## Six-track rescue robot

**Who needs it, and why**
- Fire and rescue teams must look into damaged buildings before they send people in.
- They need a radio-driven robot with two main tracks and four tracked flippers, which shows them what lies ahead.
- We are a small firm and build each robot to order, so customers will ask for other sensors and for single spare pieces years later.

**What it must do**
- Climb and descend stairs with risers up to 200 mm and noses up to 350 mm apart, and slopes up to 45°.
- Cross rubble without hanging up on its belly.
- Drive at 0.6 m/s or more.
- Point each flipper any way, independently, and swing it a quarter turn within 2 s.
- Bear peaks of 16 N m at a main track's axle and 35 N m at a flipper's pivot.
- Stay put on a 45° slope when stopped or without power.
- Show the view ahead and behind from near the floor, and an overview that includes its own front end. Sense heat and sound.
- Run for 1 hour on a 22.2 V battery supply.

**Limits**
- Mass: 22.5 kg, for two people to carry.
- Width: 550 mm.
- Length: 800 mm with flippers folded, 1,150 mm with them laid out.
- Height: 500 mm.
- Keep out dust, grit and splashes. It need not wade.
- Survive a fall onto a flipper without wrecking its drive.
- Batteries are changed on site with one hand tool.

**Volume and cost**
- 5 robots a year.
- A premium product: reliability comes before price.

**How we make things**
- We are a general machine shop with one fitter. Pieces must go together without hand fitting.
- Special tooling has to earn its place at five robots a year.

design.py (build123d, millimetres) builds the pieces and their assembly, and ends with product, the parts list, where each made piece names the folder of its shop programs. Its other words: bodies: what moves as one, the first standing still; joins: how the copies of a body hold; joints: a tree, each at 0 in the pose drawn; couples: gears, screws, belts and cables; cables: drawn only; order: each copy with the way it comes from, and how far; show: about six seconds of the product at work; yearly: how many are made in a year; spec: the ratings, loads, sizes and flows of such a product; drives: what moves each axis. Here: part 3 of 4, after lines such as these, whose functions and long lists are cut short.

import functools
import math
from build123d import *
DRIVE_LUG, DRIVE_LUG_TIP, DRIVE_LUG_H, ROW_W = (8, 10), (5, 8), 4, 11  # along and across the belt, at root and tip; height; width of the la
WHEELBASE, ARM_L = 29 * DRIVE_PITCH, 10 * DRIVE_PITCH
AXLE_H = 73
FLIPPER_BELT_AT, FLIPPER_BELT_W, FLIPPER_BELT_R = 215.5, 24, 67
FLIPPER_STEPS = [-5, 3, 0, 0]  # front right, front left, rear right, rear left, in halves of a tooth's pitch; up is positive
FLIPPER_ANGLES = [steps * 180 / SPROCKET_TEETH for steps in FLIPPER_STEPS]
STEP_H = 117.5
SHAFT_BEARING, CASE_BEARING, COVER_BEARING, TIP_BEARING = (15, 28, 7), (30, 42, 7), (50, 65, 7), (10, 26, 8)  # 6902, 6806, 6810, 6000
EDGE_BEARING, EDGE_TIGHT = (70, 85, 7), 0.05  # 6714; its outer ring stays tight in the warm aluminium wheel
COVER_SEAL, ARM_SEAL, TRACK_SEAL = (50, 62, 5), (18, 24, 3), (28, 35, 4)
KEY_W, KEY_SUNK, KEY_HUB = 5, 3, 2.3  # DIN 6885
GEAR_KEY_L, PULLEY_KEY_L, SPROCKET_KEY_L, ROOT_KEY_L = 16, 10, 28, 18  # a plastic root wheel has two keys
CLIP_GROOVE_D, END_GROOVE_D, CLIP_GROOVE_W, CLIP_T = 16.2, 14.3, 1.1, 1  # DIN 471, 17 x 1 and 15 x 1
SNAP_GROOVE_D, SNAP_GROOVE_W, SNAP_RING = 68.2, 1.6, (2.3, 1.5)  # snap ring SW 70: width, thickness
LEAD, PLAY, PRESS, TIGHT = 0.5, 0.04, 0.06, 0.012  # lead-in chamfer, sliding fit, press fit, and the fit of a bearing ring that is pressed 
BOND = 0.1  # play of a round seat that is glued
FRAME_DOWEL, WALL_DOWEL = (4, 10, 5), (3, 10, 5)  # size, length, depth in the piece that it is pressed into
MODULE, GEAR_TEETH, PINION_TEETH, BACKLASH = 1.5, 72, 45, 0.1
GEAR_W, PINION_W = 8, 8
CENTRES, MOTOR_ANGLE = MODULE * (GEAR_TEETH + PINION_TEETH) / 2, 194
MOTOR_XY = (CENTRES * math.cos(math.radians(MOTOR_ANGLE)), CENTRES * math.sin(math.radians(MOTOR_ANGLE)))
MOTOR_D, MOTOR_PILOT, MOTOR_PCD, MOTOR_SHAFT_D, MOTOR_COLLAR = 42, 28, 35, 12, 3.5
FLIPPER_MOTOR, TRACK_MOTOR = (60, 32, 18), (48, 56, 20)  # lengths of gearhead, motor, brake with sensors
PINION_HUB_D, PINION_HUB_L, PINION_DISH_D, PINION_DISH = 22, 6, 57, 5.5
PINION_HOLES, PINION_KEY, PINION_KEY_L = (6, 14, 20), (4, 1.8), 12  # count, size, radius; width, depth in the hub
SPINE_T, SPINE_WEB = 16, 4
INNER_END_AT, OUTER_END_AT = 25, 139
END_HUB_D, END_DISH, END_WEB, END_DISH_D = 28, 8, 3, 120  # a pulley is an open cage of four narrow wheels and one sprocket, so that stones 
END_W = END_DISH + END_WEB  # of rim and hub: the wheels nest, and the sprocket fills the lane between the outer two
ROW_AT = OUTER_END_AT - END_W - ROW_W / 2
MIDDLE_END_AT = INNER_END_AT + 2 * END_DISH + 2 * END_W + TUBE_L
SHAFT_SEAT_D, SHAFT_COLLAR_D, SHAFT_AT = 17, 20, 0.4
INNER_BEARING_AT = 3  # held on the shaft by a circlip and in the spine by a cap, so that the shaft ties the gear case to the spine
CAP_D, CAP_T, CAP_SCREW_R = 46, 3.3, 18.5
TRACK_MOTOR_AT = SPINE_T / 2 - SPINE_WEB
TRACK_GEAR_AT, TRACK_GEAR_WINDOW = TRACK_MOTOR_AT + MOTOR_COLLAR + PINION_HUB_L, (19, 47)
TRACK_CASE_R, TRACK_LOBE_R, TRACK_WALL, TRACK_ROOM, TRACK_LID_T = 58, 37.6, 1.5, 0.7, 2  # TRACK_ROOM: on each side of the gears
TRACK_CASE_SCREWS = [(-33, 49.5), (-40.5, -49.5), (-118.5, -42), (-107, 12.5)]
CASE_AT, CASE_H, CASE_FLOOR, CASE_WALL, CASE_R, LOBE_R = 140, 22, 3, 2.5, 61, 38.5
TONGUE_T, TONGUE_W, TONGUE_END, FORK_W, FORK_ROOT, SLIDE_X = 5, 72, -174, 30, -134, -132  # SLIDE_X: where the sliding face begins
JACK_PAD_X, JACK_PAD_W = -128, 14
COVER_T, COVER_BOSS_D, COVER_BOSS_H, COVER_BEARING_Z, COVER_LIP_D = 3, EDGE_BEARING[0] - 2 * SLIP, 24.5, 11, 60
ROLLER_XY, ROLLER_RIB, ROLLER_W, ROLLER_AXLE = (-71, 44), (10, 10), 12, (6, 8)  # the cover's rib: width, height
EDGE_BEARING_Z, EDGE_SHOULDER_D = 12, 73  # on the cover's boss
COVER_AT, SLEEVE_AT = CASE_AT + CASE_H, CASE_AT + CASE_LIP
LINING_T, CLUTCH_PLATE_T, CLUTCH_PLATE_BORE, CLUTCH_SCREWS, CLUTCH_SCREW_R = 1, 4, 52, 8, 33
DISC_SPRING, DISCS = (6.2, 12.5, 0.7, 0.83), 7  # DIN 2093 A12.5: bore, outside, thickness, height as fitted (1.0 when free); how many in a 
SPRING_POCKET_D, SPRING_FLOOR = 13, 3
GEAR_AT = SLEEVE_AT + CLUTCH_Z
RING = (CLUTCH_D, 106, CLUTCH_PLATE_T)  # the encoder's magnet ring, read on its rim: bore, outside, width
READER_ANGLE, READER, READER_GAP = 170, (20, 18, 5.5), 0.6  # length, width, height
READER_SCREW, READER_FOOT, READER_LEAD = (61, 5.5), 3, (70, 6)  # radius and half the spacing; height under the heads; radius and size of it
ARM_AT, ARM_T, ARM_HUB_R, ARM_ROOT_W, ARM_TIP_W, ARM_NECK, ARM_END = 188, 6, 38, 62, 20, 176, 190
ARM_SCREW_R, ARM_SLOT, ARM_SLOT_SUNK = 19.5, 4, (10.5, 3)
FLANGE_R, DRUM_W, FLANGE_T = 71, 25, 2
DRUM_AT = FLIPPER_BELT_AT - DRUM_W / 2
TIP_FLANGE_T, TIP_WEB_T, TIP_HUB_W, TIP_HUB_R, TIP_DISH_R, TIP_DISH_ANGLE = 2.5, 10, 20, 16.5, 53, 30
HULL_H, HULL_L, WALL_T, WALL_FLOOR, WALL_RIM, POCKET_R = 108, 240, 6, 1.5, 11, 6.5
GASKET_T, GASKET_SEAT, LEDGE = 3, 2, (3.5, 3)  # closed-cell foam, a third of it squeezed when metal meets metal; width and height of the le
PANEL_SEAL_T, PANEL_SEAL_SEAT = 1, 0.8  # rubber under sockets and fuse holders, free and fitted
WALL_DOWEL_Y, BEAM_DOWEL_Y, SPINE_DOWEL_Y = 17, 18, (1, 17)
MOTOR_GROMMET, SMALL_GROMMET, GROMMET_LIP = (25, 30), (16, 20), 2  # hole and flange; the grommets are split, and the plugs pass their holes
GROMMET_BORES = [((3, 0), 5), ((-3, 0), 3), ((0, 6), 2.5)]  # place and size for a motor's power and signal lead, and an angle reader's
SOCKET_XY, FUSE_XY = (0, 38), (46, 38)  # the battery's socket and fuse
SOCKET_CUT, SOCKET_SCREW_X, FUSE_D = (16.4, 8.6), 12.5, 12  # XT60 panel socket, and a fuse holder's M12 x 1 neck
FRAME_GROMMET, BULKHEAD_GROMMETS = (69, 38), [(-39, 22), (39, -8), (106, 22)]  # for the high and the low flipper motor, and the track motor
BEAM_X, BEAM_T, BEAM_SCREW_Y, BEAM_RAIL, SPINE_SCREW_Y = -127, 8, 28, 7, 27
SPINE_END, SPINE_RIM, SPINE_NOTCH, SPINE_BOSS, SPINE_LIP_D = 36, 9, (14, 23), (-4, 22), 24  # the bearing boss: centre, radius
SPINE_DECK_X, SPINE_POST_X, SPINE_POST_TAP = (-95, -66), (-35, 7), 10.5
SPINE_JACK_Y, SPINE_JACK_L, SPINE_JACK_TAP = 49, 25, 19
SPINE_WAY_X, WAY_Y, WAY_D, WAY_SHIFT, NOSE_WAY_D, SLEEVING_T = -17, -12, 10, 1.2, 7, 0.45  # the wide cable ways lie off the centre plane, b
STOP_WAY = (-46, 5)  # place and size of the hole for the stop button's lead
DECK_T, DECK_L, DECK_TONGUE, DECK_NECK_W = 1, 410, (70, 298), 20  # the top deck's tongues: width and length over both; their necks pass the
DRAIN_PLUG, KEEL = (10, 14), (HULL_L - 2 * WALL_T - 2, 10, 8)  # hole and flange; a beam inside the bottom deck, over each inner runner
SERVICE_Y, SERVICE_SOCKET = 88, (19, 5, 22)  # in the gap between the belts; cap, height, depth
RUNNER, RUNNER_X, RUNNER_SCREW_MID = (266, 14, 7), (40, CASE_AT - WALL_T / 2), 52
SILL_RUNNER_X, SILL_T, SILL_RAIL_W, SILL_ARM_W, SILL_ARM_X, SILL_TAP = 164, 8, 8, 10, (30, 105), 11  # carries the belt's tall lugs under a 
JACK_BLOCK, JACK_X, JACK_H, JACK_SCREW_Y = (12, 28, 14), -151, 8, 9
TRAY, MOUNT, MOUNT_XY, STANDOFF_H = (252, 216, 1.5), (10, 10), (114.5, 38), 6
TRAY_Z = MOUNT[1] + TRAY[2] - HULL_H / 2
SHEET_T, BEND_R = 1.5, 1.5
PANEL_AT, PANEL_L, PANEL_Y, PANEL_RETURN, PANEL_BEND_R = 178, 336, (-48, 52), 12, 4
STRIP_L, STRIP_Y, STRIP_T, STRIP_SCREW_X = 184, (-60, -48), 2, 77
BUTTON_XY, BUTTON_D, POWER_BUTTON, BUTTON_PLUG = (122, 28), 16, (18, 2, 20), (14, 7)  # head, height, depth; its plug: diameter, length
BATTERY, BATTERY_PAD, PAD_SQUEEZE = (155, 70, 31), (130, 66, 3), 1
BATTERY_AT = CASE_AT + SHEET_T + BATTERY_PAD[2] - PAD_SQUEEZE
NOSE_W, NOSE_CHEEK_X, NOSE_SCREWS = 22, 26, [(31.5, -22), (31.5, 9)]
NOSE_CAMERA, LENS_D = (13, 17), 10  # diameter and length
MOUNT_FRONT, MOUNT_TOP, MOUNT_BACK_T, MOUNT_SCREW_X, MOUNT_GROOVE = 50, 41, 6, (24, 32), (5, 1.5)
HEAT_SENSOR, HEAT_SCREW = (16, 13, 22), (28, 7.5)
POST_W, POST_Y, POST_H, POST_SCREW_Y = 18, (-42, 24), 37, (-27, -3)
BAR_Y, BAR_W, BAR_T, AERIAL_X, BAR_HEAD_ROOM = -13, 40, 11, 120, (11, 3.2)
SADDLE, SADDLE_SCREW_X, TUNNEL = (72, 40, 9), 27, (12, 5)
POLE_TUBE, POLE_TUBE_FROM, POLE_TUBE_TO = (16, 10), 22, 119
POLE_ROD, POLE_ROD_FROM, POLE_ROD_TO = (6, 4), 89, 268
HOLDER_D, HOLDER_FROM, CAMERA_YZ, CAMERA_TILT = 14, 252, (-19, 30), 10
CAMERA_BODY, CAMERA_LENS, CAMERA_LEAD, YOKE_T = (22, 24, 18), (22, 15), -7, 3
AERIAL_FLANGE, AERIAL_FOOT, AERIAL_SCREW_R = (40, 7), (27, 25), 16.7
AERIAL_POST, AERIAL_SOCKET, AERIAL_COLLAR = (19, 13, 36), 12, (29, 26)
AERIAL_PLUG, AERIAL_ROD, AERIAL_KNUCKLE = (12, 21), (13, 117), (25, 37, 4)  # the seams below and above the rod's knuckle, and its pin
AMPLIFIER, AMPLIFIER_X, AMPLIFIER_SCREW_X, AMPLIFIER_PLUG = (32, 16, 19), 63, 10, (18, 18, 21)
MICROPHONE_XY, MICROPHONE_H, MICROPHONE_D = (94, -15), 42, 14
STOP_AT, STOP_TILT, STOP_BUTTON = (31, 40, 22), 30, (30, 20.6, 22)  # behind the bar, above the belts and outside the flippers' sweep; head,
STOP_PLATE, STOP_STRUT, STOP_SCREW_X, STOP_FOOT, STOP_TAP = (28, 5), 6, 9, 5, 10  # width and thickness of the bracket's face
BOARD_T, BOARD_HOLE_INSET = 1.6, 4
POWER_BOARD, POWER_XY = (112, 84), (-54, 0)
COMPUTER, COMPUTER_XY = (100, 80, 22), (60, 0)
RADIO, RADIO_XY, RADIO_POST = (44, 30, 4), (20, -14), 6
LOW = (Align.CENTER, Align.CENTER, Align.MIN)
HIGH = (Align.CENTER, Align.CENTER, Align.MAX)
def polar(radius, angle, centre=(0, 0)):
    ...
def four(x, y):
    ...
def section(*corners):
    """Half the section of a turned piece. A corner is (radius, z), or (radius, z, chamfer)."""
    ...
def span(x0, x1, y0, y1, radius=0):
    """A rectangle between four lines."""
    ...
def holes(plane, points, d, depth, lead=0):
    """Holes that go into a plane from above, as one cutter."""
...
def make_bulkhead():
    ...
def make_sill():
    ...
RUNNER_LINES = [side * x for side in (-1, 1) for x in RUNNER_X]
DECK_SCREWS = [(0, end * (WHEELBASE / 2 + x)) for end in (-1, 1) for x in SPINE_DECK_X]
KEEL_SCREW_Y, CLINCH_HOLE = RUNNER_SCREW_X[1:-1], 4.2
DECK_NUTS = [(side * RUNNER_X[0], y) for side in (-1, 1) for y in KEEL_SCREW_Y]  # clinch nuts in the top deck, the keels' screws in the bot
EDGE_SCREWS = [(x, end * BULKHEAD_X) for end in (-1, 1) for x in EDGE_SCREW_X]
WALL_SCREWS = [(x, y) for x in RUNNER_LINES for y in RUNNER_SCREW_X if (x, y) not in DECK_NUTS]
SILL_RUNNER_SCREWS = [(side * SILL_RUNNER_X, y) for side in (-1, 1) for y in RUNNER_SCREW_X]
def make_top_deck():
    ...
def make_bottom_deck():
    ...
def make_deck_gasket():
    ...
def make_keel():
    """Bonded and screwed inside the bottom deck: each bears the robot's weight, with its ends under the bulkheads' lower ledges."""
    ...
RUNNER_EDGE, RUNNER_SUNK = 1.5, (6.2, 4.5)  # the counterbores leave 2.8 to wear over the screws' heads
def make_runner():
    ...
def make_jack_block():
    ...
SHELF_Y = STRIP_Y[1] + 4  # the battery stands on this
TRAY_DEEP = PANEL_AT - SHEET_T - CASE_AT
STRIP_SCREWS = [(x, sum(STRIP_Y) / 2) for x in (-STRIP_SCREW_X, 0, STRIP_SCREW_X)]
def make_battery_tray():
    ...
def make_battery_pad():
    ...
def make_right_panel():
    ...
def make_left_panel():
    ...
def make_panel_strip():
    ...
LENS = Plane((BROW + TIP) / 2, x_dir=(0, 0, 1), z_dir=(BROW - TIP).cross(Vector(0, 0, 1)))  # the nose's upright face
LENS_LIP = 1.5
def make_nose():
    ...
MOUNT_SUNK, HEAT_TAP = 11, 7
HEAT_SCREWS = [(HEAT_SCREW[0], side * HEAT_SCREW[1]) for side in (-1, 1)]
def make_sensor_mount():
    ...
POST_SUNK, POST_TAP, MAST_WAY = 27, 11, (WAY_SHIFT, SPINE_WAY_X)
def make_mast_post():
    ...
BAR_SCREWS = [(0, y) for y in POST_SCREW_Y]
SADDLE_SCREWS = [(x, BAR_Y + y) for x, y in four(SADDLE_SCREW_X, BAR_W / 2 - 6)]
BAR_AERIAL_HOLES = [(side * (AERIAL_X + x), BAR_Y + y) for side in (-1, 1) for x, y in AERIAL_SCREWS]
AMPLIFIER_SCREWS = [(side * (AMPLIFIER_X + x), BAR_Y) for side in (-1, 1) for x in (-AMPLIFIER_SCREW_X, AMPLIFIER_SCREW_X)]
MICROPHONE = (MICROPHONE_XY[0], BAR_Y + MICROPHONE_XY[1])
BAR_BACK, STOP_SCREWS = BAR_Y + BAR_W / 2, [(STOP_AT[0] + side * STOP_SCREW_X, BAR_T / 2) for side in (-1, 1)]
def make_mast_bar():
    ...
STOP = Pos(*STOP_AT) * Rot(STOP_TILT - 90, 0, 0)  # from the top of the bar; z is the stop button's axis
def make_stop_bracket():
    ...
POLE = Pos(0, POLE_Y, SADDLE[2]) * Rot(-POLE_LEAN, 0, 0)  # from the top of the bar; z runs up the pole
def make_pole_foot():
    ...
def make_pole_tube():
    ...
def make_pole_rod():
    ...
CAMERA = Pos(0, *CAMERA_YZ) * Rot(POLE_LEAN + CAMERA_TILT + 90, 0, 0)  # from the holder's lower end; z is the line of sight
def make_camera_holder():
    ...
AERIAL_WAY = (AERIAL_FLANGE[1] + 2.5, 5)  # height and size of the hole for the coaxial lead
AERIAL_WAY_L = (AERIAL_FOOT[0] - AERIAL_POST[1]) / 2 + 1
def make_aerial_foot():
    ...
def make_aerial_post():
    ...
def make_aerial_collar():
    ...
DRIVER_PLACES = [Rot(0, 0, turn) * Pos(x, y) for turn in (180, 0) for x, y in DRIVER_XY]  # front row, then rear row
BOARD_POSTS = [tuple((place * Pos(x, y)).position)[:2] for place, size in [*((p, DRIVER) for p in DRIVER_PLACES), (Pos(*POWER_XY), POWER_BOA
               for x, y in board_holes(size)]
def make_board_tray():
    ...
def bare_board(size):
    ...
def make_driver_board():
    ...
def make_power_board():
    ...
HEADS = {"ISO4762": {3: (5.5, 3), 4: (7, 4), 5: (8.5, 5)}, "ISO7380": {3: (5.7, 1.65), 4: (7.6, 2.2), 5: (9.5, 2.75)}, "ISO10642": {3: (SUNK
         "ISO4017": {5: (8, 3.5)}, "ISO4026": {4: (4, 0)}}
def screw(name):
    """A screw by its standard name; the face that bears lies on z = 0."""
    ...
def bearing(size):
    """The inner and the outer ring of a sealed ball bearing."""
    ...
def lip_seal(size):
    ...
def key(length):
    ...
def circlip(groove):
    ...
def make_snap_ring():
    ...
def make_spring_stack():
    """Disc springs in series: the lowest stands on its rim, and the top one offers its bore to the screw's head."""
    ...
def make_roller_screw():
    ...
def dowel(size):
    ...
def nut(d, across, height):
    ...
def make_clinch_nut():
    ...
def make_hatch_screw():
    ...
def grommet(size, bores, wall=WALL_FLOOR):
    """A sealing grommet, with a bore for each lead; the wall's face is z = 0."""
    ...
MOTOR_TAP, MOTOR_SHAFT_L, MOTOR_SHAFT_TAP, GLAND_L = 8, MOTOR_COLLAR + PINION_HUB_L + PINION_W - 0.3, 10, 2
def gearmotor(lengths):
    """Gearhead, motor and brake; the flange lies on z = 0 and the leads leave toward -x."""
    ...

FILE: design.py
def make_motor_shaft():
    """The gearhead's output, with its key."""
    width, proud = PINION_KEY
    with BuildPart() as part:
        revolve(section((0, 0.2 - MOTOR_TAP), (7.5, 0.2 - MOTOR_TAP), (7.5, MOTOR_COLLAR), (MOTOR_SHAFT_D / 2 - 0.01, MOTOR_COLLAR), (MOTOR_SHAFT_D / 2 - 0.01, MOTOR_SHAFT_L, 0.3), (0, MOTOR_SHAFT_L)), Axis.Z)
        with BuildSketch(Plane.YZ.offset(MOTOR_SHAFT_D / 2 + proud - 0.3)), Locations((0, (MOTOR_COLLAR + MOTOR_SHAFT_L) / 2)):
            SlotOverall(PINION_KEY_L, width, rotation=90)
        extrude(amount=-3)
        add(holes(top(MOTOR_SHAFT_L), [(0, 0)], 4, MOTOR_SHAFT_TAP), mode=Mode.SUBTRACT)
    return part.part


def make_encoder_reader():
    """A potted head on the gear case's floor, facing the ring's rim; its lead leaves by a gland that stops the hole in the floor."""
    (length, width, height), near, (radius, half) = READER, RING[1] / 2 + READER_GAP, READER_SCREW
    with BuildPart() as part:
        extrude(span(near, near + length, -width / 2, width / 2, 2), height)
        with Locations((READER_LEAD[0], 0)):
            Cylinder(READER_LEAD[1] / 2, CASE_FLOOR, align=HIGH)
        for d, depth in ((3.2, height), (6, height - READER_FOOT)):
            add(holes(top(height), [(radius, -half), (radius, half)], d, depth), mode=Mode.SUBTRACT)
    return part.part


def make_battery():
    length, height, thick = BATTERY
    with BuildPart() as part:
        Box(length, height, thick, align=(Align.CENTER, Align.MIN, Align.MIN))
        fillet(part.edges().filter_by(Axis.X), 3)
    return part.part


SOCKET_FLANGE, SOCKET_DEEP, PLUG_NOSE, PLUG_GRIP = (34, 16, 2), 14, (13.6, 6.2, 8), 13
FUSE_CAP, FUSE_DEEP = (15, 12), 38


def make_battery_socket():
    """A sealed XT60 panel socket; its gasket's face is z = 0."""
    length, width, t = SOCKET_FLANGE
    with BuildPart() as part:
        extrude(span(-length / 2, length / 2, -width / 2, width / 2, 6), t)
        extrude(socket_cut(0.4), -SOCKET_DEEP)
        with Locations((0, 0, t)):
            Box(*PLUG_NOSE, align=HIGH, mode=Mode.SUBTRACT)
        add(holes(top(t), [(-SOCKET_SCREW_X, 0), (SOCKET_SCREW_X, 0)], 3.2, t), mode=Mode.SUBTRACT)
    return part.part


def make_socket_gasket():
    length, width, _ = SOCKET_FLANGE
    with BuildPart() as part:
        extrude(span(-length / 2, length / 2, -width / 2, width / 2, 6), PANEL_SEAL_T)
        extrude(socket_cut(0.4), PANEL_SEAL_T, mode=Mode.SUBTRACT)
        add(holes(top(PANEL_SEAL_T), [(-SOCKET_SCREW_X, 0), (SOCKET_SCREW_X, 0)], 3, PANEL_SEAL_T), mode=Mode.SUBTRACT)
    return part.part


def make_battery_plug():
    with BuildPart() as part:
        extrude(socket_cut(0.4), PLUG_GRIP)
        Box(*PLUG_NOSE, align=HIGH)
    return part.part


def make_fuse_holder():
    cap, high = FUSE_CAP
    with BuildPart() as part:
        revolve(section((0, high), (cap / 2 - 1.5, high, 1), (cap / 2 - 1.5, 3), (cap / 2, 3, LEAD), (cap / 2, 0), (FUSE_D / 2, 0), (FUSE_D / 2, -12), (5, -12), (5, -FUSE_DEEP), (0, -FUSE_DEEP)), Axis.Z)
    return part.part


def sleeving(hole, length):
    """A length of insulating sleeving that lines a cable way."""
    return washer(hole - BOND - 2 * SLEEVING_T, hole - BOND, length)


BUTTON_THREAD = 18


def panel_button(head, high, deep):
    """A 16 mm panel button or socket; the panel's face is z = 0."""
    with BuildPart() as part:
        revolve(section((0, high), (head / 2, high, min(high / 3, 2)), (head / 2, 0), (BUTTON_D / 2, 0), (BUTTON_D / 2, -BUTTON_THREAD), (6, -BUTTON_THREAD), (6, -deep), (0, -deep)), Axis.Z)
    return part.part


def make_button_plug():
    d, length = BUTTON_PLUG
    with BuildPart() as part:
        Cylinder(d / 2, length, align=LOW)
        add(holes(top(length), [(0, 0)], 12, POWER_BUTTON[2] - BUTTON_THREAD), mode=Mode.SUBTRACT)
    return part.part


def make_nose_camera():
    d, length = NOSE_CAMERA
    with BuildPart() as part:
        revolve(section((0, 1), (LENS_D / 2 - 0.3, 1, 0.4), (LENS_D / 2 - 0.3, 0), (d / 2, 0), (d / 2, -length, 1), (0, -length)), Axis.Z)
    return part.part


HEAT_X = SPINE_NOTCH[0] + MOUNT_BACK_T + 0.5
HEAT_FOOT = 3


def make_heat_sensor():
    length, height, width = HEAT_SENSOR
    with BuildPart() as part:
        extrude(span(HEAT_X, HEAT_X + length, 0, height), width / 2, both=True)
        chamfer(part.edges().filter_by(Axis.Z).sort_by_distance((HEAT_X + length, height, 0))[0], 2)
        add(holes(edge_face(x=HEAT_X + length + 3), [(height / 2 - 0.5, 0)], 9.2, 3))  # lens
        add(holes(edge_face(y=height), HEAT_SCREWS, 3.2, height), mode=Mode.SUBTRACT)
        add(holes(edge_face(y=height), HEAT_SCREWS, 6, height - HEAT_FOOT), mode=Mode.SUBTRACT)
    return part.part


def make_mast_camera():
    lens, length = CAMERA_LENS
    front = CAMERA_BODY[2] / 2
    with BuildPart() as part:
        Box(*CAMERA_BODY)
        fillet(part.edges().filter_by(Axis.Z), 3)
        revolve(section((0, front), (lens / 2 - 0.5, front), (lens / 2 - 0.5, front + 3), (lens / 2 + 0.5, front + 3), (lens / 2 + 0.5, front + length, 1), (lens / 2 - 3, front + length),
                        (lens / 2 - 5, front + length - 2), (0, front + length - 1)), Axis.Z)
        for side in (-1, 1):
            add(holes(edge_face(x=side * CAMERA_BODY[0] / 2), [(0, 0)], 3, 6), mode=Mode.SUBTRACT)
    return part.part


AERIAL_STUD = 12


def make_aerial_plug():
    d, height = AERIAL_PLUG
    with BuildPart() as part:
        revolve(section((0, -AERIAL_STUD), (5, -AERIAL_STUD, LEAD), (5, 0), (d / 2, 0), (d / 2, 6), (d / 2 + 1, 7), (d / 2 + 1, height, LEAD), (4.5, height), (4.5, height + 8), (0, height + 8)), Axis.Z)
    return part.part


def make_aerial_rod():
    (d, length), (low, high, pin) = AERIAL_ROD, AERIAL_KNUCKLE
    with BuildPart() as part:
        Cylinder(d / 2, length, align=LOW)
        fillet(part.edges().group_by(Axis.Z)[-1], d / 2 - 1)
        Cylinder(4.5, 8, align=LOW, mode=Mode.SUBTRACT)
        for z in (low, high):
            revolve(section((d / 2 - LEAD, z), (d / 2 + LEAD, z - 1), (d / 2 + LEAD, z + 1)), Axis.Z, mode=Mode.SUBTRACT)
        for side in (-1, 1):
            add(holes(edge_face(y=side * d / 2), [(0, -side * (low + high) / 2)], pin, 1), mode=Mode.SUBTRACT)
    return part.part


AMPLIFIER_LID, AMPLIFIER_TAP = 4, 7


def make_amplifier():
    with BuildPart() as part:
        Box(*AMPLIFIER, align=LOW)
        add(holes(under(0), [(-AMPLIFIER_SCREW_X, 0), (AMPLIFIER_SCREW_X, 0)], 3, AMPLIFIER_TAP), mode=Mode.SUBTRACT)
    return part.part


def make_amplifier_lid():
    with BuildPart() as part:
        Box(AMPLIFIER[0] - 2, AMPLIFIER[1] + 1, AMPLIFIER_LID, align=LOW)
        fillet(part.edges().filter_by(Axis.X).group_by(Axis.Z)[-1], 1.5)
    return part.part


def make_amplifier_plug():
    with BuildPart() as part:
        Box(*AMPLIFIER_PLUG, align=(Align.MIN, Align.CENTER, Align.MIN))
        fillet(part.edges().filter_by(Axis.Z), 1.5)
    return part.part


def make_microphone():
    with BuildPart() as part:
        revolve(section((0, -8), (2, -8), (2, 0), (4.5, 0), (4.5, 22, 1), (3, 22), (3, MICROPHONE_H), (0, MICROPHONE_H)), Axis.Z)
        with Locations((0, 0, MICROPHONE_H)):
            Sphere(MICROPHONE_D / 2)
    return part.part


def make_rubber_mount():
    d, height = MOUNT
    with BuildPart() as part:
        Cylinder(d / 2, height, align=LOW)
        for face in (top(height), under(0)):
            add(holes(face, [(0, 0)], 3, MOUNT_TAP), mode=Mode.SUBTRACT)
    return part.part


MOUNT_TAP, SOCKET_H = 4.5, 8
RADIO_SCREWS = [(RADIO_XY[0] + side * (RADIO[0] / 2 - 3), RADIO_XY[1]) for side in (-1, 1)]

COMPUTER_SOCKETS = {"power": (-42, 14), "front can": (-22, -34), "rear can": (-22, 34), "front camera": (-6, -34), "rear camera": (-6, 34), "front heat": (10, -34), "rear heat": (10, 34),
                    "mast camera": (26, 34), "microphone": (42, 18), "voltages": (-42, -14), "network": (26, 18)}


def make_computer():
    with BuildPart() as part:
        add(bare_board(COMPUTER[:2]))
        with Locations((-18, -4, BOARD_T)):  # heat sink
            Box(32, 36, 3, align=LOW)
            with GridLocations(5, 0, 7, 1):
                Box(1.5, 36, COMPUTER[2] - 8, align=LOW)
        with Locations(*[(x, y, BOARD_T) for x, y in COMPUTER_SOCKETS.values()]):
            Box(10, 6, SOCKET_H, align=LOW)
        with Locations(*[(x, y, BOARD_T) for x, y in RADIO_SCREWS]):
            Cylinder(2.8, RADIO_POST, align=LOW)
        with Locations((RADIO_XY[0], RADIO_XY[1] + RADIO[1] / 2 - 3, BOARD_T)):  # the radio card's socket
            Box(30, 6, RADIO_POST, align=LOW)
        add(holes(top(BOARD_T + RADIO_POST), RADIO_SCREWS, 3, RADIO_POST), mode=Mode.SUBTRACT)
    return part.part


def make_radio_card():
    length, width, height = RADIO
    with BuildPart() as part:
        Box(length, width, 1, align=LOW)
        Box(length - 14, width - 4, height, align=LOW)
        add(holes(top(1), [(x - RADIO_XY[0], 0) for x, _ in RADIO_SCREWS], 3.2, 1), mode=Mode.SUBTRACT)
    return part.part


# ======== Where things stand

FLIP = Rot(180, 0, 0)
HULL = Pos(0, 0, STEP_H + AXLE_H)
ENDS = [HULL * Rot(0, 0, 180), HULL]  # front, rear
CORNER_NAMES, UP = ["front right", "front left", "rear right", "rear left"], [1, -1, -1, 1]  # UP: which way a corner's y points
CORNERS = [HULL * Location(Plane((0, end * WHEELBASE / 2, 0), x_dir=(0, end, 0), z_dir=(side, 0, 0))) for end in (-1, 1) for side in (-1, 1)]
SPINES, DRIVEN = [CORNERS[0], CORNERS[3]], [CORNERS[1], CORNERS[2]]  # the front motor drives the left track, the rear one the right
SIDES = [spine * Pos(-WHEELBASE / 2, 0, 0) for spine in SPINES]  # right, left: y is up and z outward
FLIPPERS = [corner * Rot(0, 0, up * angle) for corner, up, angle in zip(CORNERS, UP, FLIPPER_ANGLES)]
TIPS = [flipper * Pos(ARM_L, 0, 0) for flipper in FLIPPERS]
SHAFTS = [corner * Rot(0, 0, -90) for corner in CORNERS]  # sprockets and root drums stand with the belts' lugs in their gullets
RIMS = [corner * Rot(0, 0, 90 * (1 - up * steps)) * Pos(0, 0, DRUM_AT) for corner, up, steps in zip(CORNERS, UP, FLIPPER_STEPS)]
PULLEY_ENDS = [shaft * place for shaft in SHAFTS for place in (Pos(0, 0, INNER_END_AT), *(Pos(0, 0, z) * FLIP for z in (MIDDLE_END_AT, ROW_AT - ROW_W / 2, OUTER_END_AT)))]
MOTORS = [corner * Pos(*MOTOR_XY, CASE_AT) for corner in CORNERS] + [corner * Pos(*MOTOR_XY, TRACK_MOTOR_AT) for corner in DRIVEN]
PINIONS = [motor * Rot(0, 0, MOTOR_ANGLE - (-MOTOR_ANGLE % (360 / GEAR_TEETH)) * GEAR_TEETH / PINION_TEETH) for motor in MOTORS]
ROLLERS = [corner * Pos(ROLLER_XY[0], -up * ROLLER_XY[1], COVER_AT + ROLLER_RIB[1]) for corner, up in zip(CORNERS, UP)]
READERS = [corner * Rot(0, 0, READER_ANGLE) * Pos(0, 0, CASE_AT + CASE_FLOOR) for corner in CORNERS]
JACKS = [corner * Pos(JACK_X, 0, CASE_AT) for corner in CORNERS]
BEAMS = [end * Pos(0, WHEELBASE / 2 + BEAM_X, 0) * Rot(90, 0, 0) for end in ENDS]
BULKHEADS = [end * Pos(0, BULKHEAD_X, 0) * Rot(90, 0, 0) for end in ENDS]
GROMMETS = [[wall * Pos(*place, -WALL_T / 2) * turn for place, turn in zip(BULKHEAD_GROMMETS, (FLIP, Rot(0, 180, 0), FLIP))] for wall in BULKHEADS]
SILLS = [side * Pos(0, SILL_SCREWS[0][1], CASE_AT) * Rot(90, 0, 0) for side in SIDES]
DECKS = [HULL * turn * Pos(0, 0, HULL_H / 2) for turn in (FLIP, Pos())]  # bottom, top
BOARDS = HULL * Pos(0, 0, TRAY_Z - TRAY[2] + STANDOFF_H + 2)
MAST = HULL * Pos(0, WHEELBASE / 2, HULL_H / 2)
BAR = MAST * Pos(0, 0, POST_H + BAR_T)
BAR_HALVES = [BAR * Pos(0, BAR_Y) * Rot(0, 0, turn) for turn in (180, 0)]
HOLDER = BAR * POLE * Pos(0, 0, HOLDER_FROM)
HULL_FACE = (HULL_L - WHEELBASE) / 2  # a bulkhead's outer face, from its axle
SEALED_AT = CASE_AT + PANEL_SEAL_SEAT
PLUG_AT = PANEL_AT - BUTTON_THREAD - BUTTON_PLUG[1]
COLLAR_Z = AERIAL_FOOT[1] + AERIAL_POST[2]


def at(places, z, points=((0, 0),), turn=Pos()):
    """In each of these places, the given points at height z."""
    return [place * Pos(*point, z) * turn for place in places for point in points]


# Screws in metal are set with medium threadlocker, which also seals those that reach into the hull, but for the panel screws and the main belts' jack screws, which have lock nuts; it is not among the joins
SCREWS = {
    "Motor screw": "ISO4762 M4x10", "Pinion screw": "ISO7380 M4x8", "Track case screw": "ISO10642 M3x20", "Clutch screw": "ISO7380 M5x14", "Cover screw": "ISO7380 M3x8",
    "Cover corner screw": "ISO7380 M5x8", "Reader screw": "ISO7380 M3x6", "Beam screw": "ISO4762 M4x12", "Spine screw": "ISO7380 M5x16", "Clamp screw": "ISO7380 M5x10",
    "Jack block screw": "ISO4762 M4x20", "Jack screw": "ISO4017 M5x35", "Spine jack screw": f"ISO4017 M5x{SPINE_JACK_L}", "Bulkhead screw": "ISO4762 M3x12", "Sill screw": "ISO4762 M4x16",
    "Runner screw": "ISO7380 M3x10", "Runner nut screw": "ISO7380 M3x6", "Deck screw": "ISO7380 M4x8", "Arm screw": "ISO7380 M5x14", "Flange screw": "ISO7380 M3x8", "Rim screw": "ISO7380 M3x25",
    "Wheel screw": "ISO7380 M5x12", "Tip screw": "ISO7380 M5x10", "Tip clamp screw": "ISO7380 M5x14", "Tip jack screw": "ISO4026 M4x10", "Panel screw": "ISO7380 M3x8",
    "Nose screw": "ISO10642 M3x10", "Mount screw": "ISO4762 M3x12", "Heat sensor screw": "ISO4762 M3x8", "Post screw": "ISO4762 M4x18", "Bar screw": "ISO7380 M5x20",
    "Saddle screw": "ISO4762 M3x12", "Aerial screw": "ISO4762 M3x14", "Amplifier screw": "ISO7380 M3x16", "Camera screw": "ISO7380 M3x8", "Tray screw": "ISO7380 M3x5",
    "Board screw": "ISO7380 M3x6", "Socket screw": "ISO7380 M3x8", "Stop bracket screw": "ISO4762 M3x14", "Cap screw": "ISO10642 M3x10", "Deck edge screw": "ISO7380 M3x6",
}
BRIGHT_SCREWS = ("Wheel screw", "Tip screw", "Tip clamp screw", "Aerial screw", "Panel screw")

if __name__ == "__main__":
    def copies(piece, places):
        return [place * (screw(SCREWS[piece]) if isinstance(piece, str) else piece) for place in places]

    shaft_inner, shaft_outer = bearing(SHAFT_BEARING)
    case_inner, case_outer = bearing(CASE_BEARING)
    cover_inner, cover_outer = bearing(COVER_BEARING)
    tip_inner, tip_outer = bearing(TIP_BEARING)
    edge_inner, edge_outer = bearing(EDGE_BEARING)
    shaft_bearings = [corner * Pos(0, 0, z) for corner in CORNERS for z in (INNER_BEARING_AT, ARM_AT - SHAFT_BEARING[2])]
    tip_bearings = [tip * Pos(0, 0, FLIPPER_BELT_AT + z) for tip in TIPS for z in (-TIP_HUB_W / 2, TIP_HUB_W / 2 - TIP_BEARING[2])]
    keys = [[shaft * Rot(0, 0, turn) * Pos(d / 2 - KEY_SUNK, 0, z) * Rot(0, 90, 0) for shaft in SHAFTS for z, _, d in seats for turn in turns]
            for seats, turns in ((KEYS[:1], [0]), (KEYS[1:3], [0]), (KEYS[3:4], [0]), (KEYS[4:], [0, 180]))]
    clutch_plate_at = GEAR_AT - LINING_T - CLUTCH_PLATE_T
    pinion_face = MOTOR_COLLAR + PINION_HUB_L + PINION_W
    along_x, along_y = Rot(0, 90, 0), Rot(-90, 0, 0)
    runner_seat = DECK_T + RUNNER[2] - RUNNER_SUNK[1]
    jack_tip = JACK_PAD_X - JACK_X
    spine_jacks = [(0, -SPINE_JACK_Y), (0, SPINE_JACK_Y)]
    on_radio = BOARDS * Pos(*COMPUTER_XY, BOARD_T + RADIO_POST)

    assembly = Compound(children=[
        # Frame
        *copies(make_spine(), SPINES),  # Spine
        *copies(make_cross_beam(), BEAMS),  # Cross beam
        *copies("Spine screw", at(BEAMS, BEAM_T / 2, [(0, -SPINE_SCREW_Y), (0, SPINE_SCREW_Y)])),  # Spine screw
        *copies(dowel(FRAME_DOWEL), at(SPINES, 0, [(SPINE_ROOT + FRAME_DOWEL[2] - FRAME_DOWEL[1], y) for y in SPINE_DOWEL_Y], along_x) + at(CORNERS, CASE_AT - FRAME_DOWEL[2], BEAM_DOWELS)),  # Frame dowel
        *copies(make_side_frame(), at(SIDES, CASE_AT - WALL_T / 2)),  # Side frame
        *copies(make_bulkhead(), BULKHEADS),  # Bulkhead
        *copies("Bulkhead screw", at(SIDES, CASE_AT, FRAME_SCREWS)),  # Bulkhead screw
        *copies(dowel(WALL_DOWEL), at(SIDES, CASE_AT - WALL_T - WALL_DOWEL[2], FRAME_DOWELS)),  # Wall dowel
        *copies(make_sill(), SILLS),  # Sill
        *copies("Sill screw", at(SIDES, CASE_AT - WALL_T, SILL_SCREWS, FLIP)),  # Sill screw
        *copies(grommet(MOTOR_GROMMET, GROMMET_BORES), [place for wall in GROMMETS for place in wall[::2]]),  # Grommet
        *copies(grommet(MOTOR_GROMMET, GROMMET_BORES[:2]), [wall[1] for wall in GROMMETS]),  # Motor grommet
        *copies(grommet(SMALL_GROMMET, [((0, 0), WAY_D - 1)]), at(BULKHEADS, -WALL_T / 2, [LOOM_GROMMET], FLIP)),  # Loom grommet
        SIDES[0] * Pos(*FRAME_GROMMET, CASE_AT) * grommet(SMALL_GROMMET, [((0, 0), 2.5)]),  # Button grommet-1
        SIDES[1] * Pos(*FRAME_GROMMET, CASE_AT) * grommet(SMALL_GROMMET, []),  # Blind grommet-1
        *copies(sleeving(WAY_D, BEAM_T + SPINE_RIM), at(SPINES, WAY_SHIFT, [(SPINE_ROOT - BEAM_T, WAY_Y)], along_x)),  # Hull sleeving
        *copies(sleeving(NOSE_WAY_D, SPINE_RIM), at(SPINES, 0, [(SPINE_END - SPINE_RIM, 0)], along_x)),  # Nose sleeving
        *copies(sleeving(HEAT_WAY[1], SPINE_RIM + MOUNT_BACK_T), at(SPINES, 0, [(SPINE_NOTCH[0] - SPINE_RIM, HEAT_WAY[0])], along_x)),  # Sensor sleeving
        MAST * Pos(*MAST_WAY, -SPINE_RIM) * sleeving(WAY_D, SPINE_RIM + POST_H),  # Mast sleeving-1
        MAST * Pos(0, STOP_WAY[0], -SPINE_RIM) * sleeving(STOP_WAY[1], SPINE_RIM + 2),  # Stop sleeving-1
        DECKS[1] * Pos(0, 0, -GASKET_SEAT) * make_deck_gasket(),  # Deck gasket-1
        DECKS[0] * make_bottom_deck(),  # Bottom deck-1
        DECKS[1] * make_top_deck(),  # Top deck-1
        *copies("Deck screw", at(DECKS, DECK_T, DECK_SCREWS)),  # Deck screw
        *copies("Deck edge screw", at(DECKS, DECK_T, EDGE_SCREWS)),  # Deck edge screw
        *copies(make_keel(), at([HULL], -HULL_H / 2, [(x, 0) for x in RUNNER_LINES[::2]], Rot(0, 0, 90))),  # Keel
        DECKS[0] * Pos(0, 0, DECK_T) * grommet(DRAIN_PLUG, [], DECK_T),  # Drain plug-1
        *copies(make_runner(), at(DECKS, DECK_T, [(x, 0) for x in RUNNER_LINES], Rot(0, 0, 90)) + at(DECKS[:1], DECK_T, [(-SILL_RUNNER_X, 0), (SILL_RUNNER_X, 0)], Rot(0, 0, 90))),  # Runner
        *copies("Runner screw", at(DECKS, runner_seat, WALL_SCREWS) + at(DECKS[:1], runner_seat, SILL_RUNNER_SCREWS + DECK_NUTS)),  # Runner screw
        *copies("Runner nut screw", at(DECKS[1:], runner_seat, DECK_NUTS)),  # Runner nut screw
        *copies(make_clinch_nut(), at(DECKS[1:], 0, DECK_NUTS, FLIP) + at(SIDES, CASE_AT + TRAY_DEEP - SHEET_T, STRIP_SCREWS, FLIP)),  # Clinch nut
        *copies(make_jack_block(), JACKS),  # Jack block
        *copies("Jack block screw", at(JACKS, JACK_BLOCK[2], [(0, -JACK_SCREW_Y), (0, JACK_SCREW_Y)])),  # Jack block screw
        *copies("Jack screw", at(JACKS, JACK_H, [(jack_tip - 35, 0)], Rot(0, -90, 0))),  # Jack screw
        *copies("Spine jack screw", at([spine * Pos(HULL_FACE + HEADS["ISO4017"][5][1], 0, 0) for spine in SPINES], 0, spine_jacks, Rot(0, -90, 0))),  # Spine jack screw
        *copies(nut(5, 8, 2.7), at(JACKS, JACK_H, [(-JACK_BLOCK[0] / 2, 0)], Rot(0, -90, 0)) + at([spine * Pos(SPINE_ROOT, 0, 0) for spine in SPINES], 0, spine_jacks, Rot(0, -90, 0))),  # Jack nut
        # Motors and pinions
        *copies(gearmotor(FLIPPER_MOTOR), MOTORS[:4]),  # Flipper motor
        *copies(gearmotor(TRACK_MOTOR), MOTORS[4:]),  # Track motor
        *copies(make_motor_shaft(), PINIONS[:4]),  # Flipper motor shaft
        *copies(make_motor_shaft(), PINIONS[4:]),  # Track motor shaft
        *copies("Motor screw", at(CORNERS, CASE_AT + CASE_FLOOR, MOTOR_SCREWS) + at(DRIVEN, SPINE_T / 2, MOTOR_SCREWS)),  # Motor screw
        *copies(make_pinion(), at(PINIONS, MOTOR_COLLAR + PINION_HUB_L)),  # Pinion
        *copies(washer(4.3, 16, 1.2), at(PINIONS, pinion_face)),  # Pinion washer
        *copies("Pinion screw", at(PINIONS, pinion_face + 1.2)),  # Pinion screw
        # Main pulleys and belts
        *copies(make_track_shaft(), at(SHAFTS, SHAFT_AT)),  # Track shaft
        *copies(shaft_inner, shaft_bearings),  # Shaft bearing inner ring
        *copies(shaft_outer, shaft_bearings),  # Shaft bearing outer ring
        *copies(circlip(END_GROOVE_D), at(SHAFTS, INNER_BEARING_AT - CLIP_T)),  # Bearing circlip
        *copies(make_bearing_cap(), at(CORNERS, SPINE_T / 2)),  # Bearing cap
        *copies("Cap screw", at(CORNERS, SPINE_T / 2 + CAP_T, CAP_SCREWS)),  # Cap screw
        *copies(key(GEAR_KEY_L), keys[0]),  # Gear key
        *copies(key(PULLEY_KEY_L), keys[1]),  # Pulley key
        *copies(key(SPROCKET_KEY_L), keys[2]),  # Sprocket key
        *copies(make_pulley_end(), PULLEY_ENDS),  # Pulley end
        *copies(make_sprocket(), at(SHAFTS, ROW_AT + ROW_W / 2, turn=FLIP)),  # Sprocket
        *copies(make_pulley_tube(), [corner * Pos(0, 0, z) for corner in CORNERS for z in (INNER_END_AT + END_DISH + END_W, MIDDLE_END_AT - END_DISH)]),  # Pulley tube
        *copies(circlip(CLIP_GROOVE_D), at(SHAFTS, CLIP_AT + (CLIP_GROOVE_W - CLIP_T) / 2)),  # Circlip
        *copies(make_guide_disc(), at(SHAFTS[::3], TRACK_GEAR_AT)),  # Guide disc
        *copies(make_track_gear(), at(SHAFTS[1:3], TRACK_GEAR_AT)),  # Track gear
        *copies(make_track_case(), at(DRIVEN, TRACK_FLOOR_AT)),  # Track case
        *copies(make_track_case_lid(), at(DRIVEN, TRACK_LID_AT)),  # Track case lid
        *copies(lip_seal(TRACK_SEAL), at(DRIVEN, TRACK_LID_AT + TRACK_WALL)),  # Track seal
        *copies("Track case screw", at(DRIVEN, TRACK_LID_AT + TRACK_LID_T, TRACK_CASE_SCREWS)),  # Track case screw
        *copies(make_main_band(), at(SPINES, BELT_MIDDLE, [(-WHEELBASE, 0)])),  # Main band
        *copies(make_main_tread(), at(SPINES, BELT_MIDDLE, [(-WHEELBASE, 0)])),  # Main tread
        *copies(make_edge_roller(), at(ROLLERS, 0.15)),  # Edge roller
        *copies(make_roller_screw(), ROLLERS),  # Roller screw
        *copies(make_edge_wheel(), at(CORNERS, COVER_AT + EDGE_BEARING_Z)),  # Edge wheel
        *copies(edge_inner, at(CORNERS, COVER_AT + EDGE_BEARING_Z)),  # Edge bearing inner ring
        *copies(edge_outer, at(CORNERS, COVER_AT + EDGE_BEARING_Z)),  # Edge bearing outer ring
        *copies(make_snap_ring(), at(CORNERS, COVER_AT + SNAP_Z + (SNAP_GROOVE_W - SNAP_RING[1]) / 2)),  # Snap ring
        # Flipper drives
        *copies(make_gear_case(), at(CORNERS, CASE_AT)),  # Gear case
        *copies("Beam screw", at(CORNERS, CASE_AT + TONGUE_T, BEAM_SCREWS)),  # Beam screw
        *copies("Clamp screw", at(CORNERS, CASE_AT + TONGUE_T, CLAMP_SCREWS)),  # Clamp screw
        *copies(case_inner, at(CORNERS, SLEEVE_AT)),  # Case bearing inner ring
        *copies(case_outer, at(CORNERS, SLEEVE_AT)),  # Case bearing outer ring
        *copies(make_flipper_sleeve(), at(FLIPPERS, SLEEVE_AT)),  # Flipper sleeve
        *copies(make_flipper_gear(), at(CORNERS, GEAR_AT)),  # Flipper gear
        *copies(make_clutch_lining(), [corner * Pos(0, 0, z) for corner in CORNERS for z in (GEAR_AT - LINING_T, GEAR_AT + GEAR_W)]),  # Clutch lining
        *copies(make_clutch_plate(), at(FLIPPERS, clutch_plate_at)),  # Clutch plate
        *copies(make_spring_stack(), at(FLIPPERS, GEAR_AT + SPRING_FLOOR, CLUTCH_HOLES)),  # Clutch spring
        *copies("Clutch screw", at(FLIPPERS, GEAR_AT + SPRING_FLOOR + DISCS * DISC_SPRING[3], CLUTCH_HOLES)),  # Clutch screw
        *copies(washer(*RING), at(FLIPPERS, clutch_plate_at)),  # Encoder ring
        *copies(make_gear_cover(), at(CORNERS, COVER_AT)),  # Gear cover
        *copies(dowel(CASE_DOWEL), at(CORNERS, COVER_AT - CASE_DOWEL[2], COVER_DOWELS)),  # Cover dowel
        *copies("Cover screw", at(CORNERS, COVER_AT + COVER_T, COVER_SCREWS)),  # Cover screw
        *copies("Cover corner screw", [corner * Pos(ROLLER_XY[0], up * ROLLER_XY[1], COVER_AT + ROLLER_RIB[1]) for corner, up in zip(CORNERS, UP)]),  # Cover corner screw
        *copies(cover_inner, at(CORNERS, COVER_AT + COVER_BEARING_Z)),  # Cover bearing inner ring
        *copies(cover_outer, at(CORNERS, COVER_AT + COVER_BEARING_Z)),  # Cover bearing outer ring
        *copies(lip_seal(COVER_SEAL), at(CORNERS, COVER_AT + COVER_BOSS_H - COVER_SEAL[2])),  # Cover seal
        *copies(make_encoder_reader(), READERS),  # Encoder reader
        *copies("Reader screw", at(CORNERS, CASE_AT + CASE_FLOOR + READER_FOOT, READER_SCREWS)),  # Reader screw
        # Flippers
        *copies(make_arm(), at(FLIPPERS, ARM_AT)),  # Arm
        *copies(dowel(ARM_DOWEL), at(FLIPPERS, ARM_AT - ARM_DOWEL[2], ARM_DOWELS)),  # Arm dowel
        *copies("Arm screw", at(FLIPPERS, ARM_AT + ARM_T, ARM_SCREWS)),  # Arm screw
        *copies(lip_seal(ARM_SEAL), at(FLIPPERS, ARM_AT + ARM_T - ARM_SEAL[2])),  # Arm seal
        *copies(make_root_spacer(), at(CORNERS, ARM_AT)),  # Root spacer
        *copies(key(ROOT_KEY_L), keys[3]),  # Root key
        *copies(make_root_wheel(), at(SHAFTS, DRUM_AT)),  # Root wheel
        *copies(make_root_rim(), RIMS),  # Root rim
        *copies(make_root_drum(), RIMS),  # Root drum
        *copies(make_root_flange(), at(RIMS, -FLANGE_T)),  # Root flange
        *copies("Flange screw", at(RIMS, -FLANGE_T, WHEEL_SCREWS, FLIP)),  # Flange screw
        *copies("Rim screw", at(RIMS, -FLANGE_T, RIM_SCREWS, FLIP)),  # Rim screw
        *copies(washer(5.3, 20, 1.2), at(CORNERS, ROOT_FACE_AT)),  # Wheel washer
        *copies("Wheel screw", at(CORNERS, ROOT_FACE_AT + 1.2)),  # Wheel screw
        *copies(make_tip_block(), at(TIPS, ARM_AT + ARM_T)),  # Tip block
        *copies("Tip jack screw", at(TIPS, ARM_AT + ARM_T / 2, [(ARM_END - ARM_L + 10, 0)], along_x)),  # Tip jack screw
        *copies("Tip clamp screw", at(TIPS, ARM_AT + ARM_SLOT_SUNK[1], turn=FLIP)),  # Tip clamp screw
        *copies(make_tip_pin(), at(TIPS, PIN_AT)),  # Tip pin
        *copies(tip_inner, tip_bearings),  # Tip bearing inner ring
        *copies(tip_outer, tip_bearings),  # Tip bearing outer ring
        *copies(make_tip_spacer(), at(TIPS, FLIPPER_BELT_AT - TIP_HUB_W / 2 + TIP_BEARING[2])),  # Tip spacer
        *copies(make_tip_wheel(), [tip * Pos(0, 0, FLIPPER_BELT_AT) * Rot(180 * (k % 2), 0, 0) for k, tip in enumerate(TIPS)]),  # Tip wheel
        *copies(washer(5.3, 15, 1), at(TIPS, FLIPPER_BELT_AT + TIP_HUB_W / 2)),  # Tip washer
        *copies("Tip screw", at(TIPS, FLIPPER_BELT_AT + TIP_HUB_W / 2 + 1)),  # Tip screw
        *copies(make_flipper_band(), at(FLIPPERS, FLIPPER_BELT_AT)),  # Flipper band
        *copies(make_flipper_tread(), at(FLIPPERS, FLIPPER_BELT_AT)),  # Flipper tread
        # Batteries and side panels
        *copies(make_battery_tray(), at(SIDES, CASE_AT)),  # Battery tray
        *copies(make_hatch_gasket(), at(SIDES, CASE_AT - GASKET_SEAT)),  # Hatch gasket
        *copies(make_hatch_screw(), at(SIDES, CASE_AT + SHEET_T, HATCH_SCREWS)),  # Hatch screw
        *copies(make_battery_pad(), at(SIDES, CASE_AT + SHEET_T) + at(SIDES, PANEL_AT - SHEET_T - BATTERY_PAD[2])),  # Battery pad
        *copies(make_battery(), at(SIDES, BATTERY_AT, [(0, SHELF_Y)])),  # Battery
        *copies(make_battery_socket(), at(SIDES, SEALED_AT, [SOCKET_XY])),  # Battery socket
        *copies(make_socket_gasket(), at(SIDES, CASE_AT, [SOCKET_XY])),  # Socket gasket
        *copies("Socket screw", at(SIDES, SEALED_AT + SOCKET_FLANGE[2], SOCKET_SCREWS)),  # Socket screw
        *copies(make_battery_plug(), at(SIDES, SEALED_AT + SOCKET_FLANGE[2], [SOCKET_XY])),  # Battery plug
        *copies(make_fuse_holder(), at(SIDES, SEALED_AT, [FUSE_XY])),  # Fuse holder
        *copies(washer(FUSE_D, FUSE_CAP[0], PANEL_SEAL_T), at(SIDES, CASE_AT, [FUSE_XY])),  # Fuse holder seal
        *copies(nut(FUSE_D, 15, 3), at(SIDES, CASE_AT - WALL_T, [FUSE_XY], FLIP)),  # Fuse holder nut
        SIDES[0] * Pos(0, 0, PANEL_AT) * make_right_panel(),  # Right panel-1
        SIDES[1] * Pos(0, 0, PANEL_AT) * make_left_panel(),  # Left panel-1
        *copies(make_panel_strip(), at(SIDES, PANEL_AT)),  # Panel strip
        *copies("Panel screw", at(SIDES, PANEL_AT + STRIP_T, STRIP_SCREWS)),  # Panel screw
        SIDES[0] * Pos(*BUTTON_XY, PANEL_AT) * panel_button(*POWER_BUTTON),  # Power button-1
        SIDES[0] * Pos(*BUTTON_XY, PLUG_AT) * make_button_plug(),  # Button plug-1
        BAR * STOP * panel_button(*STOP_BUTTON),  # Stop button-1
        DECKS[1] * Pos(0, SERVICE_Y, DECK_T + PANEL_SEAL_SEAT) * panel_button(*SERVICE_SOCKET),  # Service socket-1
        DECKS[1] * Pos(0, SERVICE_Y, DECK_T) * washer(BUTTON_D, SERVICE_SOCKET[0], PANEL_SEAL_T),  # Service socket seal-1

        *copies(nut(BUTTON_D, 19, 3), [place * FLIP for place in (SIDES[0] * Pos(*BUTTON_XY, PANEL_AT - SHEET_T), BAR * STOP * Pos(0, 0, -STOP_PLATE[1]), DECKS[1] * Pos(0, SERVICE_Y))]),  # Button nut
        # Sensor heads
        *copies(make_nose(), SPINES),  # Nose
        *copies("Nose screw", at(SPINES, NOSE_W / 2, NOSE_SCREWS)),  # Nose screw
        *copies(make_nose_camera(), [spine * LENS.offset(-LENS_LIP).location for spine in SPINES]),  # Nose camera
        *copies(make_sensor_mount(), SPINES),  # Sensor mount
        *copies("Mount screw", at(SPINES, 0, [(x, MOUNT_TOP - MOUNT_SUNK) for x in MOUNT_SCREW_X], along_y)),  # Mount screw
        *copies(make_heat_sensor(), at(SPINES, 0, [(0, MOUNT_TOP)])),  # Heat sensor
        *copies("Heat sensor screw", [spine * Pos(x, MOUNT_TOP + HEAT_FOOT, z) * along_y for spine in SPINES for x, z in HEAT_SCREWS]),  # Heat sensor screw
        # Mast
        MAST * make_mast_post(),  # Mast post-1
        *copies("Post screw", at([MAST], POST_H - POST_SUNK, [(0, y) for y in SPINE_POST_X])),  # Post screw
        BAR * Pos(0, 0, -BAR_T) * make_mast_bar(),  # Mast bar-1
        *copies("Bar screw", at([BAR], 0, BAR_SCREWS)),  # Bar screw
        BAR * make_pole_foot(),  # Pole foot-1
        *copies("Saddle screw", at([BAR], SADDLE[2] - 3.5, SADDLE_SCREWS)),  # Saddle screw
        BAR * POLE * Pos(0, 0, POLE_TUBE_FROM) * make_pole_tube(),  # Pole tube-1
        BAR * POLE * Pos(0, 0, POLE_ROD_FROM) * make_pole_rod(),  # Pole rod-1
        HOLDER * make_camera_holder(),  # Camera holder-1
        HOLDER * CAMERA * make_mast_camera(),  # Mast camera-1
        *copies("Camera screw", [HOLDER * CAMERA * Rot(0, turn, 0) * Pos(0, 0, CAMERA_BODY[0] / 2 + 0.1 + YOKE_T) for turn in (-90, 90)]),  # Camera screw
        *copies(make_aerial_foot(), at(BAR_HALVES, 0, [(AERIAL_X, 0)])),  # Aerial foot
        *copies(sleeving(AERIAL_WAY[1], AERIAL_WAY_L), at(BAR_HALVES, AERIAL_WAY[0], [(AERIAL_X - AERIAL_FOOT[0] / 2 - 0.5, 0)], along_x)),  # Aerial sleeving
        *copies("Aerial screw", at([BAR], AERIAL_FLANGE[1], BAR_AERIAL_HOLES)),  # Aerial screw
        *copies(make_aerial_post(), at(BAR_HALVES, AERIAL_FOOT[1] - AERIAL_SOCKET, [(AERIAL_X, 0)])),  # Aerial post
        *copies(make_aerial_collar(), at(BAR_HALVES, COLLAR_Z, [(AERIAL_X, 0)])),  # Aerial collar
        *copies(make_aerial_plug(), at(BAR_HALVES, COLLAR_Z + AERIAL_COLLAR[1], [(AERIAL_X, 0)])),  # Aerial plug
        *copies(make_aerial_rod(), at(BAR_HALVES, COLLAR_Z + AERIAL_COLLAR[1] + AERIAL_PLUG[1], [(AERIAL_X, 0)])),  # Aerial rod
        *copies(make_amplifier(), at(BAR_HALVES, 0, [(AMPLIFIER_X, 0)])),  # Amplifier
        *copies(make_amplifier_lid(), at(BAR_HALVES, AMPLIFIER[2], [(AMPLIFIER_X, 0)])),  # Amplifier lid
        *copies(make_amplifier_plug(), at(BAR_HALVES, 0, [(AMPLIFIER_X + AMPLIFIER[0] / 2, 0)])),  # Amplifier socket
        *copies("Amplifier screw", at([BAR], -BAR_T, AMPLIFIER_SCREWS, FLIP)),  # Amplifier screw
        BAR * Pos(*MICROPHONE) * make_microphone(),  # Microphone-1
        BAR * make_stop_bracket(),  # Stop bracket-1
        *copies("Stop bracket screw", at([BAR], -BAR_T / 2, [(x, BAR_BACK + STOP_FOOT) for x, _ in STOP_SCREWS], along_y)),  # Stop bracket screw
        # Boards
        HULL * Pos(0, 0, TRAY_Z - TRAY[2]) * make_board_tray(),  # Board tray-1
        *copies(make_rubber_mount(), at([HULL], -HULL_H / 2, four(*MOUNT_XY))),  # Rubber mount
        *copies("Tray screw", at(DECKS[:1], DECK_T, four(*MOUNT_XY)) + at([HULL], TRAY_Z, four(*MOUNT_XY))),  # Tray screw
        *copies(washer(3, CLINCH_HOLE, STANDOFF_H + 2), at([HULL], TRAY_Z - TRAY[2], BOARD_POSTS)),  # Standoff
        *copies(make_driver_board(), [BOARDS * place for place in DRIVER_PLACES]),  # Driver board
        BOARDS * Pos(*POWER_XY) * make_power_board(),  # Power board-1
        BOARDS * Pos(*COMPUTER_XY) * make_computer(),  # Computer-1
        on_radio * Pos(*RADIO_XY) * make_radio_card(),  # Radio card-1
        *copies("Board screw", at([BOARDS], BOARD_T, BOARD_POSTS) + at([on_radio], 1, RADIO_SCREWS)),  # Board screw
    ])


# ======== Cables

def point(place, x=0, y=0, z=0):
    return [round(v, 3) for v in (place * Pos(x, y, z)).position]


def way(place, x=0, y=0, z=1):
    return [round(a - b, 4) for a, b in zip((place * Pos(x, y, z)).position, place.position)]


def path(place, *corners):
    return [(place * Pos(*corner)).position for corner in corners]


def cable(d, corners, colour="black", bend=3.5):
    """A cable along straight runs, each corner bent to a radius of so many diameters."""
    runs = [(b - a).normalized() for a, b in zip(corners, corners[1:])]
    marks = [(corners[0], runs[0])]
    for corner, before, after in zip(corners[1:], runs, runs[1:]):
        leg = bend * d * math.tan(math.radians(before.get_angle(after)) / 2)
        marks += [(corner - before * leg, before), (corner + after * leg, after)]
    marks.append((corners[-1], runs[-1]))
    marks = [mark for mark, following in zip(marks, marks[1:]) if (following[0] - mark[0]).length > 0.3] + marks[-1:]
    return {"d": d, "finish": f"{colour} rubber", "through": [["frame", [round(v, 2) for v in place], [round(v, 3) for v in run]] for place, run in marks]}


def plug(board, socket, height, seat=BOARD_T):
    """The last two corners of a cable that comes down into a socket."""
    return path(board, (*socket, height), (*socket, seat))


def jumper(d, start, end, colour="black"):
    return cable(d, start[::-1] + end, colour)


POWER, PC = BOARDS * Pos(*POWER_XY), BOARDS * Pos(*COMPUTER_XY)
PC_SEAT = BOARD_T + SOCKET_H
POLE_GAP = 7.2  # between the pins of an XT60 plug
HULL_END = BULKHEAD_X - WHEELBASE / 2  # the bulkhead, from its axle
BUNDLE = [polar(3.2, 36 * k, (WAY_SHIFT, 0)) for k in range(10)] + [(WAY_SHIFT, 0)]  # where each lead lies in the spine's cable ways

# Rails: battery, 22.2 V, 30 A, from two 11.1 V packs in series, so that no pack can charge the other; each plugs into a socket in its bay, with a 30 A fuse beside it.
#   Safe rail, 22.2 V, 2 A, behind a relay of its own: the six brake coils, and each driver's logic and gate supply. No motor can feed it.
#   Drive rail, 22.2 V, 20 A, precharged from the safe rail and then closed by the contactor; a suppressor clamps it, and each outlet has a 10 A blade fuse, which bears a driver's peak. Braking charges the packs.
#   The power board's fuses are mini blades in holders. They and the boards' plugs are reached through the hatch behind each battery tray, with the belts on.
#   The coils of relay and contactor are fed through the power button and the stop button (2 mm): a stop closes the brakes and turns the bridges off, whatever the motors do.
#   5 V 3 A (computer, cameras, heat sensors, radio) and 12 V 1 A (aerial amplifiers) from converters behind the power button and ahead of the stop button.
#   The computer reads both packs, the safe rail and the drive rail (3 mm): it warns of a flat pack or a welded contactor, and holds the sum of the drives to 20 A.
#   The service socket leads to both packs (3 x 0.75 mm2, fused at 5 A) and to the computer's network: it charges, loads the drivers' programs over CAN, and runs a robot whose packs are flat.
# Each of the six motors has a driver board: 2 x 1 + 0.5 mm2 from the power board (4 mm); phases and brake in 3 x 1 + 2 x 0.25 mm2 (5 mm, 10 A peak); Hall sensors and encoder in 8 cores (3 mm).
# Each flipper's angle reader goes to that flipper's driver (2.5 mm). The three drivers at each end hang on one CAN line from the computer (3 mm); 360 ohms on each board end the bus.
# Cameras, heat sensors and microphone plug into the computer; the radio card feeds each aerial through an amplifier on the mast bar. Every lead stays on the frame, so the flippers turn without end.
# The thin leads are threaded through pole and spine with their crimped contacts, which then click into their plugs; the loom grommets are stopped with silicone round them.
cables = []
